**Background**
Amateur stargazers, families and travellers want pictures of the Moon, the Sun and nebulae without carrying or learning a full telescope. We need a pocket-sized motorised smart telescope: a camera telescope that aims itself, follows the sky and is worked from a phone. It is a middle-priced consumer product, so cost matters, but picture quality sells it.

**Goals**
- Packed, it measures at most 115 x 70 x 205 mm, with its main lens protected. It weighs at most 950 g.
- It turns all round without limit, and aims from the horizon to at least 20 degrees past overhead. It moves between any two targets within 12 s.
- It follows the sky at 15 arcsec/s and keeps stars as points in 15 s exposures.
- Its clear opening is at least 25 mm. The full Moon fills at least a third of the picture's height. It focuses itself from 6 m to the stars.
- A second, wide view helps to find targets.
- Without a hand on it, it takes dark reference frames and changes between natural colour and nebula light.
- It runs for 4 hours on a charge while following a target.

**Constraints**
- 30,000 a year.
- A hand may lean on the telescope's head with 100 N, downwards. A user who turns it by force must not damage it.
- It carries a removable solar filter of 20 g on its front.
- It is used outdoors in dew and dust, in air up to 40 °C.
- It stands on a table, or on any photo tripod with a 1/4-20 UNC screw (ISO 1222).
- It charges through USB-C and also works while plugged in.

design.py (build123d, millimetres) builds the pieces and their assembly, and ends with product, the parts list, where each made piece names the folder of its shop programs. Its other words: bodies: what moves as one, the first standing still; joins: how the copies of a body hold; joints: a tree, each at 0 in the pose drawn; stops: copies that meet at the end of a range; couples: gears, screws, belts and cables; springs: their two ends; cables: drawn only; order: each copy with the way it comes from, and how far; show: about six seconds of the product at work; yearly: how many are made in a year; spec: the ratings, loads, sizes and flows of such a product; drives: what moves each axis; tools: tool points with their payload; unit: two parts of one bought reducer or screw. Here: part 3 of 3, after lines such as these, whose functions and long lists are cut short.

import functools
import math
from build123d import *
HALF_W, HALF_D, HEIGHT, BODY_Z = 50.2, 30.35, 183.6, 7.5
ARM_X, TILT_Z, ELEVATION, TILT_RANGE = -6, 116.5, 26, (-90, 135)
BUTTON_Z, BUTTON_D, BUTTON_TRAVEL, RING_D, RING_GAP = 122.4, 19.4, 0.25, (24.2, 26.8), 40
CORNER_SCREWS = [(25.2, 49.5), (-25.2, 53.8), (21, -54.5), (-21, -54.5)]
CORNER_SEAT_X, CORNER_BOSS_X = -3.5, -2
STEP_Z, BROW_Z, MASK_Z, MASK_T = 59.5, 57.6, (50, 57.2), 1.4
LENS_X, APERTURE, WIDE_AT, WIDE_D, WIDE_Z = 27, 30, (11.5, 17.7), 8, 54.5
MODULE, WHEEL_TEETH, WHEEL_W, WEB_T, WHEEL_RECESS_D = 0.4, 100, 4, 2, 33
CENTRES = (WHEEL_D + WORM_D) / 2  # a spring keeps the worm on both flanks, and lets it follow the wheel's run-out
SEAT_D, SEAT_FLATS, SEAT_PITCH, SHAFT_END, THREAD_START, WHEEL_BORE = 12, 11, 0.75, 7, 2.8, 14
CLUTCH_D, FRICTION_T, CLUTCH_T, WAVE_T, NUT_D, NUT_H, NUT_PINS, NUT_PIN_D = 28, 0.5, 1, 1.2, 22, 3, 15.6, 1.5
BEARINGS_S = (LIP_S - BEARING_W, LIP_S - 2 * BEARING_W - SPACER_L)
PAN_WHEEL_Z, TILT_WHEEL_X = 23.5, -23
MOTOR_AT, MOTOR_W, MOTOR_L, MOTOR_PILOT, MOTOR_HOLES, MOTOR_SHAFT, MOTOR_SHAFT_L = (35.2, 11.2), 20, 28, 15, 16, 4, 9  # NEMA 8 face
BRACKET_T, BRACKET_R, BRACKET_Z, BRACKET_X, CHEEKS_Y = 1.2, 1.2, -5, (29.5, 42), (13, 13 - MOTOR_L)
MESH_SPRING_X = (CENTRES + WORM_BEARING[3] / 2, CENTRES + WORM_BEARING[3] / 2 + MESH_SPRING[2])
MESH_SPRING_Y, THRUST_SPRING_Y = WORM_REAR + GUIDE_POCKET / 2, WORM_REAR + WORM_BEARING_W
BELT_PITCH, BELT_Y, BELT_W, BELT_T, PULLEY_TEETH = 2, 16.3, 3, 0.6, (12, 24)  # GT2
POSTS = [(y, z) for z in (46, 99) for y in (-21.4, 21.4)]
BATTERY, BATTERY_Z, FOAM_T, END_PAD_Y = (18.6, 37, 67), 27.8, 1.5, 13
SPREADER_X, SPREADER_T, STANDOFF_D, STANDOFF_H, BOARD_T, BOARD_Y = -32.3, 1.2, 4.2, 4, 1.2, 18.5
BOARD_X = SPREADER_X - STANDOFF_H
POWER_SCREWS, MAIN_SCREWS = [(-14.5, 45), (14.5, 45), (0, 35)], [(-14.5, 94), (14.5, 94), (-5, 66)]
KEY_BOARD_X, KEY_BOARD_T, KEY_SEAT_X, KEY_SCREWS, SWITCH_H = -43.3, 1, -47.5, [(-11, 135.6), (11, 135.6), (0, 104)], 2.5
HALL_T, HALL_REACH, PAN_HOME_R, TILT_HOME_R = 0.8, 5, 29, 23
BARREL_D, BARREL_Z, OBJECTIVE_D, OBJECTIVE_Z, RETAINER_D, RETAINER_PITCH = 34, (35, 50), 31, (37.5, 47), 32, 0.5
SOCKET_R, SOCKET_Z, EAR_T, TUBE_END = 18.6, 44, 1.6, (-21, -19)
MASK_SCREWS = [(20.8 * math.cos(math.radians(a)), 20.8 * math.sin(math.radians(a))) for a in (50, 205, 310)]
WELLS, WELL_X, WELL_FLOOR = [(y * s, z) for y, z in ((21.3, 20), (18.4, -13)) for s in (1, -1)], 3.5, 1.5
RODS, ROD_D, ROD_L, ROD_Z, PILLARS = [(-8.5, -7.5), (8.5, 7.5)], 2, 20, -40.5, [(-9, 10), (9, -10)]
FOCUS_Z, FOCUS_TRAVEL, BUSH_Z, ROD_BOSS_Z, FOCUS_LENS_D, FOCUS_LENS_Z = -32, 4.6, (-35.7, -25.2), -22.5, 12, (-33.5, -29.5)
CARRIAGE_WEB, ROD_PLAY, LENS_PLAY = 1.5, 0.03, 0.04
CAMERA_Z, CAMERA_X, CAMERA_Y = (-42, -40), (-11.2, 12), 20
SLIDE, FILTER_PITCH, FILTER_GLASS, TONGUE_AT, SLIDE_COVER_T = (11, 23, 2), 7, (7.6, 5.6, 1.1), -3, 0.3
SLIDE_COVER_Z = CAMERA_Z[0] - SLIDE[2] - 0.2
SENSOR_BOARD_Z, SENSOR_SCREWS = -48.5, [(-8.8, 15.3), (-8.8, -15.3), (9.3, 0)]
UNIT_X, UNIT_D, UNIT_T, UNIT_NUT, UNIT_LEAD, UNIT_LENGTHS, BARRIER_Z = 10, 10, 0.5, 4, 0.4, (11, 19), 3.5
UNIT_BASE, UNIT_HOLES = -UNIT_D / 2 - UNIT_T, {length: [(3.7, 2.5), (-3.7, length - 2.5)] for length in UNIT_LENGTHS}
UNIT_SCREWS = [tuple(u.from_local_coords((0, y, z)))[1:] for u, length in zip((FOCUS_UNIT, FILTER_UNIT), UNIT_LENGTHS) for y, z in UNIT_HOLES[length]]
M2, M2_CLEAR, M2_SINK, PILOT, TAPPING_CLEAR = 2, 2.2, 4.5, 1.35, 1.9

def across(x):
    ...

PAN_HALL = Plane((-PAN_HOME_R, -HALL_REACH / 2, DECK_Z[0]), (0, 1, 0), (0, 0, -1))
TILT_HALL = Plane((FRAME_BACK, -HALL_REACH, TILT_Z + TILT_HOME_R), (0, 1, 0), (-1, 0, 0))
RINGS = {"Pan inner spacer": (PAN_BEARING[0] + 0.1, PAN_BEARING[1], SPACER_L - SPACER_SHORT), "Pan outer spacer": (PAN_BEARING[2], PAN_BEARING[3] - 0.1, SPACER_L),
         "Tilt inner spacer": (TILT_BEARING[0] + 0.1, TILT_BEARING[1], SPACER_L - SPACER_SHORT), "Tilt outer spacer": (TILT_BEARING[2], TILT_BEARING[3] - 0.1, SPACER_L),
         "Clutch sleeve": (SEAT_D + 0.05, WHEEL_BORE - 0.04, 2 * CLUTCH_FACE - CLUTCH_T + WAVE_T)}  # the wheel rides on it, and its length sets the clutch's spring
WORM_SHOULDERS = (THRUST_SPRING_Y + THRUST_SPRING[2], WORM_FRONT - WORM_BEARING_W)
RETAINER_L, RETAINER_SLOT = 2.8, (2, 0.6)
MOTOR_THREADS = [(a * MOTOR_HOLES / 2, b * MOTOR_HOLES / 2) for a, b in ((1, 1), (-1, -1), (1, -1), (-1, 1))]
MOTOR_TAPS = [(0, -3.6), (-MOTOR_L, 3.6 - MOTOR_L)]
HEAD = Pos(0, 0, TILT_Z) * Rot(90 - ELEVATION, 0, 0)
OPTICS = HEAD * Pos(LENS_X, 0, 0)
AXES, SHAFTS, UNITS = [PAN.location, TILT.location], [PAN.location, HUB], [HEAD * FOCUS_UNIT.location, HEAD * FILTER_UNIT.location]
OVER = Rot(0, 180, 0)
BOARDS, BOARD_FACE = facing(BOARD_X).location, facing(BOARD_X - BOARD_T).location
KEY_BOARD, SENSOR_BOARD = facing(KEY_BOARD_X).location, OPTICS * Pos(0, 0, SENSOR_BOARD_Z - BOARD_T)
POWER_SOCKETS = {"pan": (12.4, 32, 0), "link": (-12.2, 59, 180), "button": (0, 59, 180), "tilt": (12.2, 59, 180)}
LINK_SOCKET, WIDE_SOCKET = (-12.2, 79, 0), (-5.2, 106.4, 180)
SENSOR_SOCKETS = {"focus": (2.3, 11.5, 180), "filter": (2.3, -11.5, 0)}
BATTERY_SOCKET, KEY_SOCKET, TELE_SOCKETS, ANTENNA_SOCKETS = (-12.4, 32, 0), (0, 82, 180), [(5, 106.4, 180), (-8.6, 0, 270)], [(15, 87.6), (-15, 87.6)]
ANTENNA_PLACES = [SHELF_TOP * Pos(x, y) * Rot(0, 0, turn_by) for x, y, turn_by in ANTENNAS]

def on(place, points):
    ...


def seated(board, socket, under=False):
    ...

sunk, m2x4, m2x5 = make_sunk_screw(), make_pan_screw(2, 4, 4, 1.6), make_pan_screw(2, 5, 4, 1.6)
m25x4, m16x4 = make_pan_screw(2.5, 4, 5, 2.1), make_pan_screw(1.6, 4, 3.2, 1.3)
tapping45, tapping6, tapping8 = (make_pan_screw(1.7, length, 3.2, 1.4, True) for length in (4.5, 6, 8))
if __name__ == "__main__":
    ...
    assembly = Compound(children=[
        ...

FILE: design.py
        *[a.location * Pos(0, 0, HALL_T) * m2x4 for a in (PAN_HALL, TILT_HALL)],  # Home switch screw
        *[a * OVER * m2x5 for a in on(across(SPREADER_X - SPREADER_T), POSTS)],  # Spreader screw
        *[a * m25x4 for a in on(BOARD_FACE, POWER_SCREWS + MAIN_SCREWS)],  # Board screw
        *[a * tapping45 for a in on(across(KEY_BOARD_X), KEY_SCREWS)],  # Button board screw

        *[a * OVER * tapping6 for a in on(HEAD * across(CORNER_SEAT_X).location, CORNER_SCREWS)],  # Corner screw
        *[a * OVER * tapping6 for a in on(OPTICS * Pos(0, 0, SOCKET_Z - EAR_T), MASK_SCREWS)],  # Mask screw
        *[a * OVER * tapping6 for a in on(SENSOR_BOARD, SENSOR_SCREWS)],  # Sensor screw
        *[a * OVER * tapping8 for a in on(OPTICS * Pos(0, 0, SLIDE_COVER_Z - SLIDE_COVER_T), PILLARS)],  # Camera plate screw
        *[a * m2x5 for a in on(HEAD * across(WELL_X + WELL_FLOOR).location, WELLS)],  # Optics screw
        *[a * m16x4 for a in on(HEAD * across(UNIT_X + UNIT_BASE + UNIT_T).location, UNIT_SCREWS)],  # Small stepper screw
    ])


# ---------------------------------------------------------------- the product
def point(place, *p):
    return [round(v, 3) for v in (place * Pos(*p)).position]


def way(place, *v):
    return [round(a - b, 5) for a, b in zip((place * Pos(*v)).position, place.position)]


def copies(name, *numbers):
    return [f"{name}-{n}" for n in numbers]


def ones(*names):
    return [f"{name}-1" for name in names]


def put(what, origin, travel=30):
    return {"put": [what] if isinstance(what, str) else what, "from": origin, "travel": travel}


def group(name, first, steps, origin=None, travel=30, path=None):
    """Built aside, then fitted as one."""
    return [{"group": name, "steps": [{"put": first}] + steps}, {"put": [f"@{name}"], "path": path} if path else put(f"@{name}", origin, travel)]


def made(folder, material, finish, **more):
    return {"folder": folder, "material": material, "finish": finish, **more}


def bought(name, finish, material, grams, **more):
    return {"bought": name, "finish": finish, "material": material, "grams": grams, **more}


def thread(male, d, pitch, start, end):
    return {"male": male, "d": d, "pitch": pitch, "from": list(start), "to": list(end)}


UP, DOWN, LEFT, RIGHT, FRONT, REAR = [0, 0, 1], [0, 0, -1], [-1, 0, 0], [1, 0, 0], [0, -1, 0], [0, 1, 0]
AHEAD, BEHIND = way(HEAD, 0, 0, 1), way(HEAD, 0, 0, -1)
NAMES = ("pan", "tilt")
TILT_ENDS = [end - ELEVATION for end in TILT_RANGE]
BELT_RATIO = PULLEY_TEETH[1] / PULLEY_TEETH[0]
UNIT_PARTS = {"focus": ones("Focus stepper", "Focus lead screw", "Focus nut"), "filter": ones("Small stepper", "Lead screw", "Lead nut")}


def pair(k):
    return 2 * k + 1, 2 * k + 2


def shaft_parts(k):
    """What turns with the shaft of the pan (0) or tilt (1) axis."""
    name = NAMES[k].capitalize()
    return (copies(f"{name} bearing inner ring", 1, 2) + ones(f"{name} inner spacer", f"{name} preload washer") + copies("Friction washer", *pair(k))
            + [f"{piece}-{k + 1}" for piece in ("Clutch plate", "Clutch sleeve", "Worm wheel", "Pressure plate", "Wave washer", "Clutch nut", "Home magnet")])


def bearing_steps(k):
    name, mouth = NAMES[k].capitalize(), way(AXES[k], 0, 0, -1)
    rings = lambda n: put([f"{name} bearing inner ring-{n}", f"{name} bearing outer ring-{n}"], mouth)
    return [rings(1), put(ones(f"{name} inner spacer", f"{name} outer spacer"), mouth), rings(2), put(f"{name} snap ring-1", mouth)]


def clutch_stack(k):
    n, (low, high) = k + 1, pair(k)
    return [f"Clutch plate-{n}", f"Clutch sleeve-{n}", f"Friction washer-{low}", f"Worm wheel-{n}", f"Friction washer-{high}", f"Pressure plate-{n}", f"Wave washer-{n}"]


def pan_steps():
    """The clutch is stacked aside and slid under the upright; then the spindle comes up through bearings and clutch."""
    plate_copy, *rest = clutch_stack(0)
    under_upright = lambda lift: [[0, 0, lift], [60, 0, 0]]
    return [{"put": ["Pan preload washer-1"], "path": under_upright(3)}, *group("pan clutch", [plate_copy], [put(copy, UP) for copy in rest], path=under_upright(0.5)),
            put("Pan spindle-1", DOWN), {"put": ["Clutch nut-1"], "path": under_upright(5)}]


def drive_steps(k):
    """The worm's thread and its guide are greased with a lithium grease with MoS2, for a friction of 0.1."""
    n, a, out = k + 1, AXES[k], way(AXES[k], 0, 0, 1)
    rings = lambda name: put([f"{name} bearing inner ring-{n}", f"{name} bearing outer ring-{n}"], REAR, 12)
    steps = [put(f"Worm-{n}", REAR, 45), rings("Worm"), put(f"Worm pulley-{n}", REAR, 10), put(f"Worm clip-{n}", way(a, -1, 0, 0), 12), put(f"Thrust spring-{n}", FRONT, 12),
             *group(f"{NAMES[k]} guide", [f"Worm guide-{n}"], [rings("Tail"), put(f"Mesh spring-{n}", REAR, 12)], FRONT, 12), put(copies("Guide screw", *pair(k)), FRONT)]
    return [*group(f"{NAMES[k]} worm", [f"Drive bracket-{n}"], steps, path=[way(a, 1.5, 0, 0), way(a, 0, 0, 30)]), put(copies("Bracket screw", *pair(k)), out),
            put([f"Stepper-{n}", f"Stepper rotor-{n}"], way(a, 0.70711, 0, 0.70711)), put(copies("Motor screw", *pair(k)), REAR), put(f"Motor screw-{n + 4}", FRONT),
            put(f"Motor pulley-{n}", REAR), put(f"Push-on ring-{n}", REAR),
            {"put": [f"Belt-{n}"], "in_place": "wound"}]  # it is slipped over the worm's pulley, and tightened by swinging the motor in its slots


def lead(d, *stations):
    """A cable through (body, place, point, direction) stations."""
    return {"d": d, "finish": "black rubber", "through": [[body, point(place, *p), way(place, *v)] for body, place, p, v in stations]}


def route(body, place, *points):
    return [(body, place, p[:3], p[3:]) for p in points]


def at_socket(body, place, sign, height=1.45, offset=0):
    """Leaving a plug (1) or entering it (-1)."""
    return [(body, place, (offset, -1.4, height), (0, -sign, 0))]


WORLD = Pos()
power = {name: seated(BOARD_FACE, s) for name, s in POWER_SOCKETS.items()}
sensor = {name: seated(SENSOR_BOARD, s, True) for name, s in SENSOR_SOCKETS.items()}
MOTOR_PLUG, UNIT_PLUG = (MOTOR_AT[0] - MOTOR_W / 2 - 2.5, CHEEKS_Y[1] + 3, MOTOR_AT[1] + 2), (0, -UNIT_D / 2 - 1.2, -5)
GREY, BLACK = "#55525c plastic", "#141416 plastic"
STEPPER = "NEMA 8 stepper motor 20 x 28, two-phase, 1.8 deg, 0.6 A, 6.5 ohm, 16 mN m, shaft 4 x 9 with a flat, tapped at both ends, keyed plug"
SHORT_UNIT, UNIT = (f"10 mm stepper motor 3.3 V 0.15 A with M2 x {length} lead screw, nut and home light barrier" for length in UNIT_LENGTHS)
SWITCH = "tact switch 5.2 x 5.2 x 2.5, 5 N"

product = {
    "name": "Pocket smart telescope",
    "yearly": 30000,
    "pieces": {
        "Foot": made("foot", "aluminium A380", "#55525c paint"),
        "Foot pad": made("foot_pad", "silicone", "black rubber"),
        "Front shell": made("front_shell", "PC-ABS", GREY),
        "Rear shell": made("rear_shell", "PC-ABS", GREY),
        "Inner cover": made("inner_cover", "PC-ABS", GREY),
        "Bottom cover": made("bottom_cover", "PC-ABS", GREY),
        "Side panel": made("side_panel", "PC", "#1c1c1e plastic"),
        "Light ring": made("light_ring", "PC", "#22d030 plastic"),
        "Button": made("button", "PC", "#1c1c1e plastic"),
        "Button pad": made("button_pad", "foam", "dark grey foam"),
        "Frame": made("frame", "aluminium A380", "aluminium"),
        "Felt ring": made("felt_ring", "felt", "black felt"),
        "Pan spindle": made("pan_spindle", "stainless steel 303", "stainless steel", threads=[thread(True, SEAT_D, SEAT_PITCH, (0, 0, SHAFT_END), (0, 0, THREAD_START))]),
        "Tilt hub": made("tilt_hub", "aluminium 6061-T6", "aluminium", threads=[thread(True, SEAT_D, SEAT_PITCH, (0, 0, SHAFT_END), (0, 0, THREAD_START))]),
        **{name: made(name.lower().replace(" ", "_"), "aluminium 6061-T6", "aluminium") for name in RINGS},
        "Clutch plate": made("clutch_plate", "stainless steel 304", "stainless steel"),
        "Pressure plate": made("pressure_plate", "stainless steel 304", "stainless steel"),
        "Friction washer": made("friction_washer", "cork", "cork"),
        "Worm wheel": made("worm_wheel", "brass C360", "brass"),
        "Clutch nut": made("clutch_nut", "brass C360", "brass", threads=[thread(False, SEAT_D, SEAT_PITCH, (0, 0, 0), (0, 0, NUT_H))]),
        "Drive bracket": made("drive_bracket", "structural steel S355", "zinc steel"),
        "Worm": made("worm", "stainless steel 303", "stainless steel"),
        "Worm pulley": made("worm_pulley", "acetal (POM)", "white plastic"),
        "Motor pulley": made("motor_pulley", "acetal (POM)", "white plastic"),
        "Mesh spring": made("mesh_spring", "stainless steel 304", "stainless steel"),
        "Thrust spring": made("thrust_spring", "stainless steel 304", "stainless steel"),
        "Worm guide": made("worm_guide", "acetal (POM)", "white plastic"),
        "Battery tray": made("battery_tray", "PC-ABS V0", BLACK),
        "End pad": made("end_pad", "foam", "dark grey foam"),
        "Battery foam": made("battery_foam", "foam", "dark grey foam"),
        "Heat spreader": made("heat_spreader", "aluminium 5052-H32", "aluminium"),
        "Thermal pad": made("thermal_pad", "silicone", "light blue plastic"),
        "Power board": made("power_board", "FR4", "green plastic"),
        "Main board": made("main_board", "FR4", "green plastic"),
        "Button board": made("button_board", "FR4", "green plastic"),
        "Sensor board": made("sensor_board", "FR4", "green plastic"),
        "Head shell": made("head_shell", "PC-ABS", "#625f6c plastic"),
        "Side plate": made("side_plate", "aluminium A380", "#55525c paint"),
        "Front mask": made("front_mask", "PC-ABS", BLACK),
        "Mask gasket": made("mask_gasket", "foam", "black foam"),
        "Sensor gasket": made("sensor_gasket", "foam", "black foam"),
        "Optical frame": made("optical_frame", "PBT-GF30", BLACK),
        "Lens barrel": made("lens_barrel", "aluminium 6061-T6", "black anodised aluminium", threads=[thread(False, RETAINER_D, RETAINER_PITCH, (0, 0, BARREL_Z[1]), (0, 0, OBJECTIVE_Z[1]))]),
        "Retaining ring": made("retaining_ring", "aluminium 6061-T6", "black anodised aluminium", threads=[thread(True, RETAINER_D, RETAINER_PITCH, (0, 0, 0.3), (0, 0, RETAINER_L - 0.8))]),
        "Focus carriage": made("focus_carriage", "PBT-GF30", BLACK),
        "Focus spring": made("focus_spring", "stainless steel 304", "stainless steel"),
        "Camera plate": made("camera_plate", "PBT-GF30", BLACK),
        "Filter slide": made("filter_slide", "PBT-GF30", BLACK),
        "Slide cover": made("slide_cover", "stainless steel 304", "stainless steel"),
        "Pan bearing inner ring": bought("ball bearing 6704 ZZ, 20 x 27 x 4", "steel", "steel", 2),
        "Pan bearing outer ring": bought("ball bearing 6704 ZZ, 20 x 27 x 4", "steel", "steel", 3.9),
        "Tilt bearing inner ring": bought("ball bearing 6702 ZZ, 15 x 21 x 4", "steel", "steel", 1.3),
        "Tilt bearing outer ring": bought("ball bearing 6702 ZZ, 15 x 21 x 4", "steel", "steel", 2.3),
        "Worm bearing inner ring": bought("flanged ball bearing F683 ZZ, 3 x 7 x 3", "steel", "steel", 0.15),
        "Worm bearing outer ring": bought("flanged ball bearing F683 ZZ, 3 x 7 x 3", "steel", "steel", 0.4),
        "Tail bearing inner ring": bought("ball bearing 683 ZZ, 3 x 7 x 3", "steel", "steel", 0.15),
        "Tail bearing outer ring": bought("ball bearing 683 ZZ, 3 x 7 x 3", "steel", "steel", 0.3),
        "Pan snap ring": bought("snap ring for a 27 bore", "blackened steel", "spring steel", 0.9, flexible=True),
        "Tilt snap ring": bought("snap ring for a 21 bore", "blackened steel", "spring steel", 0.6, flexible=True),
        "Wave washer": bought("wave spring washer 14.5 x 22 x 0.3, 2 free, 85 N at 1.2", "stainless steel", "stainless spring steel", 0.5, flexible=True),
        "Pan preload washer": bought("wave spring washer 20.2 x 23.8 x 0.3, 1.9 free, 45 N at 1.5", "stainless steel", "stainless spring steel", 0.3, flexible=True),
        "Tilt preload washer": bought("wave spring washer 15.2 x 18.4 x 0.3, 2 free, 35 N at 1.5", "stainless steel", "stainless spring steel", 0.2, flexible=True),
        "Push-on ring": bought("push-on retaining clip for a 4 mm shaft", "blackened steel", "spring steel", 0.1, flexible=True),
        "Grommet": bought("split cable grommet for an 8 mm hole, 3.2 bore", "black rubber", "silicone", 0.2),
        "Worm clip": {"bought": "DIN6799 2.3"},
        "Stepper": bought(STEPPER, "blackened steel", "steel", 57, threads=[thread(False, M2, 0.4, (x, y, start), (x, y, end)) for x, y in MOTOR_THREADS for start, end in MOTOR_TAPS]),
        "Stepper rotor": bought(STEPPER, "steel", "steel", 3),
        "Belt": bought("toothed belt GT2, 70 x 3", "black rubber", "rubber", 0.3),
        "Home switch": bought("Hall switch module 3.3 V, 2 mT, with lead", "green plastic", "FR4", 0.3),
        "Home magnet": {"bought": "MAGNET 4x3"},
        "Filter magnet": {"bought": "MAGNET 4x3"},
        "Slim magnet": {"bought": "MAGNET 3x5"},
        "Battery": bought("lithium-ion battery pack 3.7 V 7000 mAh, two 18650 in parallel, with protection board and thermistor", "blue plastic", "lithium-ion cells", 100),
        "Standoff": {"bought": "STANDOFF M2.5x4"},
        "Image processor": bought("image processor chip with stacked memory, BGA 14 x 14, 1.5 W", BLACK, "epoxy", 0.7),
        "Image sensor": bought("CMOS image sensor 1/2.8 inch, 1920 x 1080", "#30284a plastic", "ceramic", 0.4),
        "USB socket": bought("USB Type-C receptacle, upright, 5 to 12 V 2 A", "blackened steel", "stainless steel", 0.8),
        "Battery socket": bought("Molex Pico-Lock 1.5 connector, 3-way, 3 A, with its plug", "white plastic", "PA6", 0.5),
        "Socket": bought("JST SH connector, 8-way, with its plug", "white plastic", "PA6", 0.2),
        "Camera socket": bought("Hirose DF36 micro-coaxial connector, 20-way, with its plug", "steel", "stainless steel", 0.1),
        "Wide socket": bought("Hirose DF36 micro-coaxial connector, 15-way, with its plug", "steel", "stainless steel", 0.1),
        "Switch": bought(SWITCH, "steel", "stainless steel", 0.1),
        "Switch plunger": bought(SWITCH, "brass", "brass", 0.03),
        "Antenna": bought("adhesive antenna 2.4 and 5 GHz with U.FL lead", BLACK, "polyimide", 0.05),
        "Objective": bought("cemented ED triplet lens, f 84 mm, 30 mm clear", "clear", "glass", 24),
        "Focus lens": bought("cemented negative lens group, f -20 mm, 12 mm across", "clear", "glass", 1.2),
        "Broadband filter": bought("filter glass 430 to 690 nm", "clear", "glass", 0.12),
        "Dual band filter": bought("filter glass 500.7 and 656.3 nm", "clear", "glass", 0.12),
        "Wide camera": bought("camera module 1/2.8 inch, 6.7 mm f/2, 3.3 V, with micro-coaxial lead", BLACK, "plastic", 4),
        "Guide rod": {"bought": "ISO2338 2x20"},
        "Focus stepper": bought(SHORT_UNIT, "steel", "steel", 3.7),
        "Focus lead screw": bought(SHORT_UNIT, "stainless steel", "stainless steel", 0.7),
        "Focus nut": bought(SHORT_UNIT, "white plastic", "acetal", 0.2),
        "Small stepper": bought(UNIT, "steel", "steel", 4),
        "Lead screw": bought(UNIT, "stainless steel", "stainless steel", 0.9),
        "Lead nut": bought(UNIT, "white plastic", "acetal", 0.2),
        # The machine screws come with a patch of threadlocker, which their names don't say
        **{name: {"bought": size} for size, names in {
            "ISO10642 M2x6": ("Foot screw", "Cover screw", "Hub screw"), "ISO7045 M2x4": ("Bracket screw", "Motor screw", "Guide screw", "Home switch screw"),
            "ISO7045 M2x5": ("Spreader screw", "Optics screw"), "ISO7045 M2.5x4": ("Board screw",), "ISO7045 M1.6x4": ("Small stepper screw",),
            "TAPPING 1.7x4.5": ("Button board screw",), "TAPPING 1.7x6": ("Mask screw", "Sensor screw"), "TAPPING 1.7x8": ("Camera plate screw",)}.items() for name in names},
        "Corner screw": {"bought": "TAPPING 1.7x6", "finish": "blackened steel"},
    },
    # Each worm wheel is listed with its shaft, though its clutch lets a hand turn the shaft past it at 0.5 N m
    # Each tail bearing's outer ring is listed with the body, though it floats 0.25 each way on its mesh spring, the worm rocking in its other bearing
    "bodies": {
        "foot": ones("Foot", "Foot pad", "Pan spindle") + shaft_parts(0) + copies("Foot screw", 1, 2, 3),
        "body": ones("Frame", "Front shell", "Rear shell", "Inner cover", "Bottom cover", "Side panel", "Light ring", "Felt ring", "Pan outer spacer", "Tilt outer spacer", "Pan snap ring", "Tilt snap ring",
                     "Battery", "Battery tray", "Battery foam", "Heat spreader", "Power board", "Main board", "Image processor", "Thermal pad", "USB socket", "Battery socket", "Camera socket", "Wide socket",
                     "Button board", "Switch")
        + [f"{name}-{n + 1}" for name, count in {
            "Pan bearing outer ring": 2, "Tilt bearing outer ring": 2, "Home switch": 2, "Drive bracket": 2, "Worm bearing outer ring": 2, "Tail bearing outer ring": 2, "Worm guide": 2, "Stepper": 2, "Belt": 2,
            "Mesh spring": 2, "End pad": 2, "Standoff": 6, "Socket": 6, "Antenna": 2, "Cover screw": 12, "Bracket screw": 4, "Motor screw": 6, "Guide screw": 4, "Home switch screw": 2, "Spreader screw": 4,
            "Board screw": 6, "Button board screw": 3}.items() for n in range(count)],
        "head": ones("Head shell", "Side plate", "Tilt hub", "Grommet", "Front mask", "Mask gasket", "Wide camera", "Optical frame", "Lens barrel", "Objective", "Retaining ring", "Focus spring", "Camera plate",
                     "Slide cover", "Sensor gasket", "Sensor board", "Image sensor", "Focus stepper", "Small stepper")
        + shaft_parts(1) + ["Socket-7", "Socket-8", "Camera socket-2"]
        + [f"{name}-{n + 1}" for name, count in {
            "Filter magnet": 2, "Slim magnet": 2, "Guide rod": 2, "Hub screw": 4, "Corner screw": 4, "Mask screw": 3, "Sensor screw": 3, "Camera plate screw": 2, "Optics screw": 4, "Small stepper screw": 4}.items() for n in range(count)],
        **{f"{name} worm": [f"{piece}-{k + 1}" for piece in ("Worm", "Worm pulley", "Worm clip", "Thrust spring", "Worm bearing inner ring", "Tail bearing inner ring")] for k, name in enumerate(NAMES)},
        **{f"{name} rotor": [f"Stepper rotor-{k + 1}", f"Motor pulley-{k + 1}", f"Push-on ring-{k + 1}"] for k, name in enumerate(NAMES)},
        "carriage": ones("Focus carriage", "Focus lens", "Focus nut"),
        "slide": ones("Filter slide", "Broadband filter", "Dual band filter", "Lead nut"),
        "focus screw": ["Focus lead screw-1"],
        "filter screw": ["Lead screw-1"],
        "button": ones("Button", "Button pad", "Switch plunger"),  # the button first moves 0.35 alone, squeezing its pad
    },
    "joins": [
        *[[ring, "Frame-1", "press"] for name in ("Pan", "Tilt") for ring in copies(f"{name} bearing outer ring", 1, 2)],
        *[[ring, "Frame-1", "snap"] for ring in ones("Pan snap ring", "Tilt snap ring")],
        *[[f"Worm bearing outer ring-{n}", f"Drive bracket-{n}", "glue"] for n in (1, 2)],
        *[[f"Clutch nut-{n}", shaft, "glue"] for n, shaft in enumerate(ones("Pan spindle", "Tilt hub"), 1)],  # threadlocker
        ["Retaining ring-1", "Lens barrel-1", "glue"],  # a drop of locking varnish
        *[[f"{a}-{n}", f"{b}-{n}", "press"] for a, b in (("Worm pulley", "Worm"), ("Motor pulley", "Stepper rotor"), ("Push-on ring", "Stepper rotor")) for n in (1, 2)],
        *[[standoff_copy, "Heat spreader-1", "press"] for standoff_copy in copies("Standoff", *range(1, 7))],  # they are self-clinching
        ["Grommet-1", "Tilt hub-1", "press"],
        ["Side panel-1", "Main board-1", "press"],
        *[[copy, f"{host}-1", "glue"] for host, held in {
            "Foot": ["Foot pad-1", "Home magnet-1"], "Side plate": ["Home magnet-2"], "Inner cover": ["Felt ring-1", "Antenna-1", "Antenna-2"], "Battery tray": copies("End pad", 1, 2), "Heat spreader": ones("Battery foam", "Thermal pad"),
            "Side panel": ["Light ring-1"], "Button": ["Button pad-1"], "Optical frame": ["Lens barrel-1", "Guide rod-1", "Guide rod-2"],
            "Front mask": ones("Wide camera", "Mask gasket") + copies("Filter magnet", 1, 2) + copies("Slim magnet", 1, 2), "Focus carriage": ["Focus lens-1"], "Slide cover": ["Sensor gasket-1"],
            "Filter slide": ones("Broadband filter", "Dual band filter")}.items() for copy in held],
        *[[copy, f"{board}-1", "solder"] for board, held in {
            "Power board": ones("USB socket", "Battery socket") + copies("Socket", 1, 2, 3, 4), "Main board": ones("Image processor", "Camera socket", "Wide socket") + ["Socket-5"],
            "Button board": ["Switch-1", "Socket-6"], "Sensor board": ["Image sensor-1", "Socket-7", "Socket-8", "Camera socket-2"]}.items() for copy in held],
    ],
    "joints": [
        {"name": "pan", "type": "hinge", "on": "foot", "moves": "body", "at": [0, 0, PAN_WHEEL_Z + BEARINGS_S[0]], "axis": UP, "range": [-180, 180]},  # it turns without end, for no lead crosses it; with a USB cable in, the controller keeps it within one turn
        {"name": "tilt", "type": "hinge", "on": "body", "moves": "head", "at": point(AXES[1], 0, 0, BEARINGS_S[1]), "axis": LEFT, "range": TILT_ENDS},
        *[{"name": f"{name} worm", "type": "hinge", "on": "body", "moves": f"{name} worm", "at": point(a, CENTRES, 0, 0), "axis": REAR} for name, a in zip(NAMES, AXES)],
        *[{"name": f"{name} rotor", "type": "hinge", "on": "body", "moves": f"{name} rotor", "at": point(a, MOTOR_AT[0], 0, MOTOR_AT[1]), "axis": REAR} for name, a in zip(NAMES, AXES)],
        {"name": "focus", "type": "slide", "on": "head", "moves": "carriage", "at": point(OPTICS, *RODS[0], FOCUS_Z), "axis": BEHIND, "range": [-FOCUS_TRAVEL / 2, FOCUS_TRAVEL / 2]},
        {"name": "filter", "type": "slide", "on": "head", "moves": "slide", "at": point(OPTICS, 0, 0, CAMERA_Z[0] - SLIDE[2] / 2), "axis": way(UNITS[1], 0, 0, 1), "range": [-FILTER_PITCH, FILTER_PITCH]},
        *[{"name": f"{name} screw", "type": "hinge", "on": "head", "moves": f"{name} screw", "at": point(u, 0, 0, 0), "axis": way(u, 0, 0, 1)} for name, u in zip(("focus", "filter"), UNITS)],
        {"name": "button", "type": "slide", "on": "body", "moves": "button", "at": [KEY_SEAT_X, 0, BUTTON_Z], "axis": RIGHT, "range": [0, BUTTON_TRAVEL]},
    ],
    "stops": [
        *[{"joint": "tilt", "at": end, "between": ones("Side plate", "Frame")} for end in TILT_ENDS],
        {"joint": "focus", "at": -FOCUS_TRAVEL / 2, "between": ones("Focus carriage", "Optical frame")},
        {"joint": "focus", "at": FOCUS_TRAVEL / 2, "between": ones("Focus carriage", "Camera plate")},
        *[{"joint": "filter", "at": end, "between": ones("Filter slide", "Camera plate")} for end in (-FILTER_PITCH, FILTER_PITCH)],
        {"joint": "button", "at": 0, "between": ones("Button", "Side panel")},
        {"joint": "button", "at": BUTTON_TRAVEL, "between": ones("Switch plunger", "Switch")},
    ],
    "couples": [
        *[{"follows": f"{name} worm", "drive": name, "ratio": sign * WHEEL_TEETH, "between": [f"Worm-{k + 1}", f"Worm wheel-{k + 1}"]} for k, (name, sign) in enumerate(zip(NAMES, (1, -1)))],
        *[{"follows": f"{name} rotor", "drive": f"{name} worm", "ratio": BELT_RATIO, "between": [f"Motor pulley-{k + 1}", f"Worm pulley-{k + 1}"], "belt": f"Belt-{k + 1}"} for k, name in enumerate(NAMES)],
        *[{"follows": f"{name} screw", "drive": name, "ratio": -360 / UNIT_LEAD, "between": parts[1:], "unit": True} for name, parts in UNIT_PARTS.items()],
    ],
    # Main axes: at 3.7 V a motor takes 0.53 A and gives 10 mN m, 7 at full speed. The sprung mesh takes 2; x 200 at 38 % (greased) that leaves 0.6 N m, and 0.38 at full speed.
    # A full step is 32 arcsec, and one of 128 microsteps 0.25.
    # Focus: 20 steps a turn, half-stepped, give 10 um.
    "drives": [
        *[{"joint": name, "by": [f"Stepper-{k + 1}", f"Stepper rotor-{k + 1}"], "rated": 0.3, "peak": 0.4, "speed": 20} for k, name in enumerate(NAMES)],
        {"joint": "focus", "by": UNIT_PARTS["focus"][:2], "rated": 1.5, "peak": 2, "speed": 3},
        {"joint": "filter", "by": UNIT_PARTS["filter"][:2], "rated": 1.5, "peak": 2, "speed": 7},
    ],
    "tools": [{"on": "Head shell-1", "at": point(OPTICS, 0, 0, STEP_Z), "payload_kg": 0.02}],  # the solar filter
    "springs": [{"copy": "Focus spring-1", "from": ["carriage", point(OPTICS, *RODS[0], FOCUS_Z + CARRIAGE_WEB / 2)], "to": ["head", point(OPTICS, *RODS[0], TUBE_END[0])]},
                *[{"copy": f"Mesh spring-{k + 1}", **{end: ["body", point(a, x, MESH_SPRING_Y, 0)] for end, x in zip(("from", "to"), MESH_SPRING_X)}} for k, a in enumerate(AXES)],
                *[{"copy": f"Thrust spring-{k + 1}", **{end: [f"{NAMES[k]} worm", point(a, CENTRES, y, 0)] for end, y in zip(("from", "to"), (THRUST_SPRING_Y, WORM_SHOULDERS[0]))}} for k, a in enumerate(AXES)]],
    # Rails: USB-C, 5 to 12 V and 2 A, feeds the charger on the power board, which charges with 3 A at most. The battery, 3.7 V and 3 A, comes by three wires (plus, minus, thermistor) to a 4 A fuse.
    # SYS, the charger's output from USB or battery, 3 to 4.2 V, feeds 3.3 V, 0.3 A, for the controller, home switches and lights. Behind the main switch, which closes softly, it is VSYS, 3 A at most, for the stepper drivers and the link lead.
    # From VSYS the main board makes 0.9 V, 3 A; 1.8 and 1.1 V, 2 A each; and, by buck-boost, 3.3 V, 2 A. From that the sensor board makes the image sensor's 2.9, 1.8 and 1.2 V.
    # Pan and tilt steppers (0.53 A a phase, 0.4 while tracking): one TC78H670 each on the power board, by the pan and tilt leads, which also carry the home switches' wires.
    # Focus and filter steppers (0.15 A): one TC78H670 each on the sensor board, on VSYS from the telephoto lead through the hub. Its controller lights their light barriers only to seek home.
    # The wide camera has its own lead through the hub, and each antenna a coaxial one. The button and lights hang on the button lead.
    # There are no brakes, since the worms lock, and no stop button: a long press opens the main switch.
    "cables": [
        *[lead(1.2, *route("body", WORLD, (-30.6, 12.4 - v, BATTERY_Z + 2, -0.5, 0, -0.87), (-34.6, 12.4 - v, 26.9, -1, 0, 0)), *at_socket("body", seated(BOARD_FACE, BATTERY_SOCKET), -1, 1, v)) for v in (-1.5, 0, 1.5)],
        lead(1.4, *at_socket("body", power["pan"], 1, offset=1.5), *route("body", WORLD, (-33, -19.5, 24, 0.85, -0.5, -0.1), (-20, -23.1, 25, 1, 0, 0.15), (-6, -23, 28, 1, 0.15, 0.3), (9, -15, 34.5, 1, 0.5, 0.3)),
             *route("body", AXES[0], (*MOTOR_PLUG, 1, 0, 0))),
        lead(1, *at_socket("body", power["pan"], 1, offset=-2), *route("body", WORLD, (-37, -11, 20, 0.5, -0.2, -0.8), (-31, -9.5, 15.5, 0.8, 0.9, -0.2), (-PAN_HOME_R, -4.9, 15.9, 0, 1, 0))),
        lead(1.4, *at_socket("body", power["tilt"], 1, offset=1.5), *route("body", WORLD, (-39.5, -18.5, 76, 0, -0.2, 1), (-39.5, -19.5, 108, 0, 0, 1)), *route("body", AXES[1], (*MOTOR_PLUG, 1, 0, 0))),
        lead(1, *at_socket("body", power["tilt"], 1, offset=-2), *route("body", WORLD, (-39, -20.5, 75, 0, -0.2, 1), (-39, -21.3, 103, 0.1, 0, 1), (-24, -23.5, 118, 0.8, 0.2, 0.6), (-16, -15, 131, 0.3, 0.6, 0.7), (-12.3, -7.4, TILT_Z + TILT_HOME_R, 0, 1, 0.3))),
        # The link lead is a flat ribbon with a bow, and the button lead has a loop, so that it is plugged with the panel held 40 away
        lead(0.9, *at_socket("body", power["link"], 1), *route("body", WORLD, (-43.5, 12.2, 69, 0, 0, 1)), *at_socket("body", seated(BOARD_FACE, LINK_SOCKET), -1)),
        lead(1.6, *at_socket("body", power["button"], 1), *route("body", WORLD, (-41.3, -9, 76, 0, -0.3, 1), (-41.3, -12, 92, 0, 0, 1), (-41.3, -6, 98, 0, 1, 0), (-41.5, 0, 92, 0, 0, -1)),
             *at_socket("body", seated(KEY_BOARD, KEY_SOCKET, True), -1)),
        *[lead(0.8, *route("body", WORLD, (BOARD_X - BOARD_T - 1.6, 15 * s, ANTENNA_SOCKETS[0][1], 0, 0.6 * s, 0.8), (-40.6, 20.6 * s, 100, 0, 0.1 * s, 1), (-31, 23.8 * s, 122, 0.5, 0, 0.87), (-22, 24 * s, 155, 0.1, 0, 1),
                           (-24, 20.5 * s, 174, -0.2, -0.6 * s, 1)), *route("body", place, end)) for s, place, end in zip((1, -1), ANTENNA_PLACES, ((5, 0, 0.7, -1, 0.3, -0.2), (0, -2, 0.7, 0, 1, -0.2)))],
        # The camera leads are micro-coaxial. Their plugs pass the hub's bore one after the other while the head is still open; the split grommet follows
        lead(1.7, *at_socket("body", seated(BOARD_FACE, TELE_SOCKETS[0]), 1, 1.1), *route("body", WORLD, (-31, -1, TILT_Z, 0.9, 0.4, 0.1)),
             *route("head", HEAD, (1.5, -0.4, -0.55, 1, 0, 0), (10, 4, -10, 0, 0.4, -1), (1.5, 17, -44, 0, 0, -1), (2.5, 8, -53.5, 0.3, -1, -0.1)), *at_socket("head", seated(SENSOR_BOARD, TELE_SOCKETS[1], True), -1, 1.1)),
        lead(1.3, *at_socket("body", seated(BOARD_FACE, WIDE_SOCKET), 1, 1.1), *route("body", WORLD, (-31, 1.4, TILT_Z + 1.2, 1, -0.1, 0)),
             *route("head", HEAD, (1.5, 0.5, 0.7, 1, 0, 0), (8, 1.5, 9, 0, 0.1, 1), (7.5, 5, 24, 0.1, 0.5, 0.9), (WIDE_AT[0], WIDE_AT[1] - 4.5, WIDE_Z - 24.5, 0.3, 1, 0))),
        lead(1, *at_socket("head", sensor["focus"], 1), *route("head", HEAD, (24, 19, -52.5, -1, 0.2, 0), (12, 18, -46, -0.3, 0, 1), (10, 10, -28, 0, -0.6, 0.8)), *route("head", UNITS[0], (*UNIT_PLUG, 0, 1, 0))),
        lead(1, *at_socket("head", sensor["filter"], 1), *route("head", HEAD, (28.5, -17.5, -54, -0.5, -0.6, -1.1), (14.5, -8, -58, -0.4, 1, 0.1), (10.5, 6.5, -57.5, -0.1, 1.1, 0.2)), *route("head", UNITS[1], (*UNIT_PLUG, 0, 1, 0))),
    ],
    "order": [
        {"put": ["Frame-1"]}, *bearing_steps(0), *bearing_steps(1), *pan_steps(), *drive_steps(0),
        put("Home switch-1", DOWN), put("Home switch screw-1", DOWN), put("Home switch-2", LEFT), put("Home switch screw-2", LEFT),
        *group("cover", ["Inner cover-1"], [put(copies("Antenna", 1, 2), UP)], RIGHT, 90), put(copies("Cover screw", 9, 10), RIGHT), put("Felt ring-1", RIGHT),
        *group("head", ["Side plate-1"], [
            put("Home magnet-2", RIGHT), put("Tilt hub-1", RIGHT, 40), put(copies("Hub screw", 1, 2, 3, 4), LEFT),
            *[put(parts, RIGHT) for parts in UNIT_PARTS.values()], put(copies("Small stepper screw", 1, 2, 3, 4), RIGHT)], RIGHT, 80),
        *[put(copy, LEFT) for copy in ["Tilt preload washer-1", *clutch_stack(1), "Clutch nut-2"]], *drive_steps(1), put("Grommet-1", RIGHT),
        *group("optics", ["Optical frame-1"], [
            *group("barrel", ["Lens barrel-1"], [put("Objective-1", AHEAD), put("Retaining ring-1", AHEAD)], AHEAD),
            *group("mask", ["Front mask-1"], [put(copies("Filter magnet", 1, 2) + copies("Slim magnet", 1, 2), AHEAD), put("Mask gasket-1", AHEAD), put("Wide camera-1", BEHIND)], AHEAD),
            put(copies("Mask screw", 1, 2, 3), BEHIND, 90), put(copies("Guide rod", 1, 2), BEHIND), put("Focus spring-1", BEHIND),
            *group("carriage", ["Focus carriage-1"], [put("Focus lens-1", BEHIND)], BEHIND), put("Camera plate-1", BEHIND),
            *group("slide", ["Filter slide-1"], [put(ones("Broadband filter", "Dual band filter"), BEHIND)], BEHIND), put("Slide cover-1", BEHIND), put(copies("Camera plate screw", 1, 2), BEHIND), put("Sensor gasket-1", BEHIND),
            *group("sensor", ["Sensor board-1"], [put("Image sensor-1", AHEAD), put(["Socket-7", "Socket-8", "Camera socket-2"], BEHIND)], BEHIND), put(copies("Sensor screw", 1, 2, 3), BEHIND)], RIGHT, 60),
        put(copies("Optics screw", 1, 2, 3, 4), RIGHT, 40), put("Head shell-1", RIGHT, 60), put(copies("Corner screw", 1, 2, 3, 4), LEFT),
        *group("battery", ["Battery tray-1"], [put(copies("End pad", 1, 2), DOWN, 10), put("Battery-1", LEFT)], LEFT),
        *group("spreader", ["Heat spreader-1"], [put(copies("Standoff", *range(1, 7)), RIGHT), put("Battery foam-1", RIGHT), put("Thermal pad-1", LEFT)], LEFT), put(copies("Spreader screw", 1, 2, 3, 4), LEFT),
        *group("power", ["Power board-1"], [put(ones("USB socket", "Battery socket") + copies("Socket", 1, 2, 3, 4), LEFT)], LEFT),
        *group("main", ["Main board-1"], [put("Image processor-1", RIGHT), put(["Camera socket-1", "Wide socket-1", "Socket-5"], LEFT)], LEFT), put(copies("Board screw", *range(1, 7)), LEFT),
        put("Bottom cover-1", DOWN), put(copies("Cover screw", 11, 12), DOWN),
        *group("panel", ["Side panel-1"], [
            put("Light ring-1", RIGHT), put("Button-1", RIGHT), put("Button pad-1", RIGHT), *group("keys", ["Button board-1"], [put(ones("Switch", "Switch plunger"), LEFT), put("Socket-6", RIGHT)], RIGHT),
            put(copies("Button board screw", 1, 2, 3), RIGHT)], LEFT),
        put("Front shell-1", FRONT, 40), put("Rear shell-1", REAR, 40), put(copies("Cover screw", 1, 2, 3, 4), RIGHT, 70), put(copies("Cover screw", 5, 6, 7, 8), DOWN),
        *group("foot", ["Foot-1"], [put("Home magnet-1", DOWN)], DOWN), put(copies("Foot screw", 1, 2, 3), DOWN), put("Foot pad-1", DOWN),
    ],
    "show": [
        {"move": {"button": BUTTON_TRAVEL}, "seconds": 0.2}, {"move": {"button": 0}, "light": True, "seconds": 0.2},
        {"move": {"tilt": TILT_ENDS[0]}, "seconds": 1.2},
        {"move": {"pan": -100, "tilt": 40}, "seconds": 1.6},
        {"move": {"focus": 2, "filter": FILTER_PITCH}, "seconds": 0.6},
        {"move": {"pan": 90, "tilt": 75}, "seconds": 1.8, "steady": True},
        {"move": {"pan": 0, "tilt": 0, "focus": 0, "filter": 0}, "seconds": 1.2},
    ],
    # It takes 6.5 W with both cameras on, and 6.1 W while it tracks with one; 25 of the pack's 25.9 Wh can be used
    "spec": {"grams": 840, "volts": 3.7, "watts": 6.5, "run_hours": 4, "mates": [["Pan spindle-1", "1/4-20"]],
             "loads": [{"on": "Head shell-1", "newtons": 100, "way": DOWN, "at": [LENS_X, 0, TILT_Z + HALF_D]}]},  # a hand that leans on the head
}
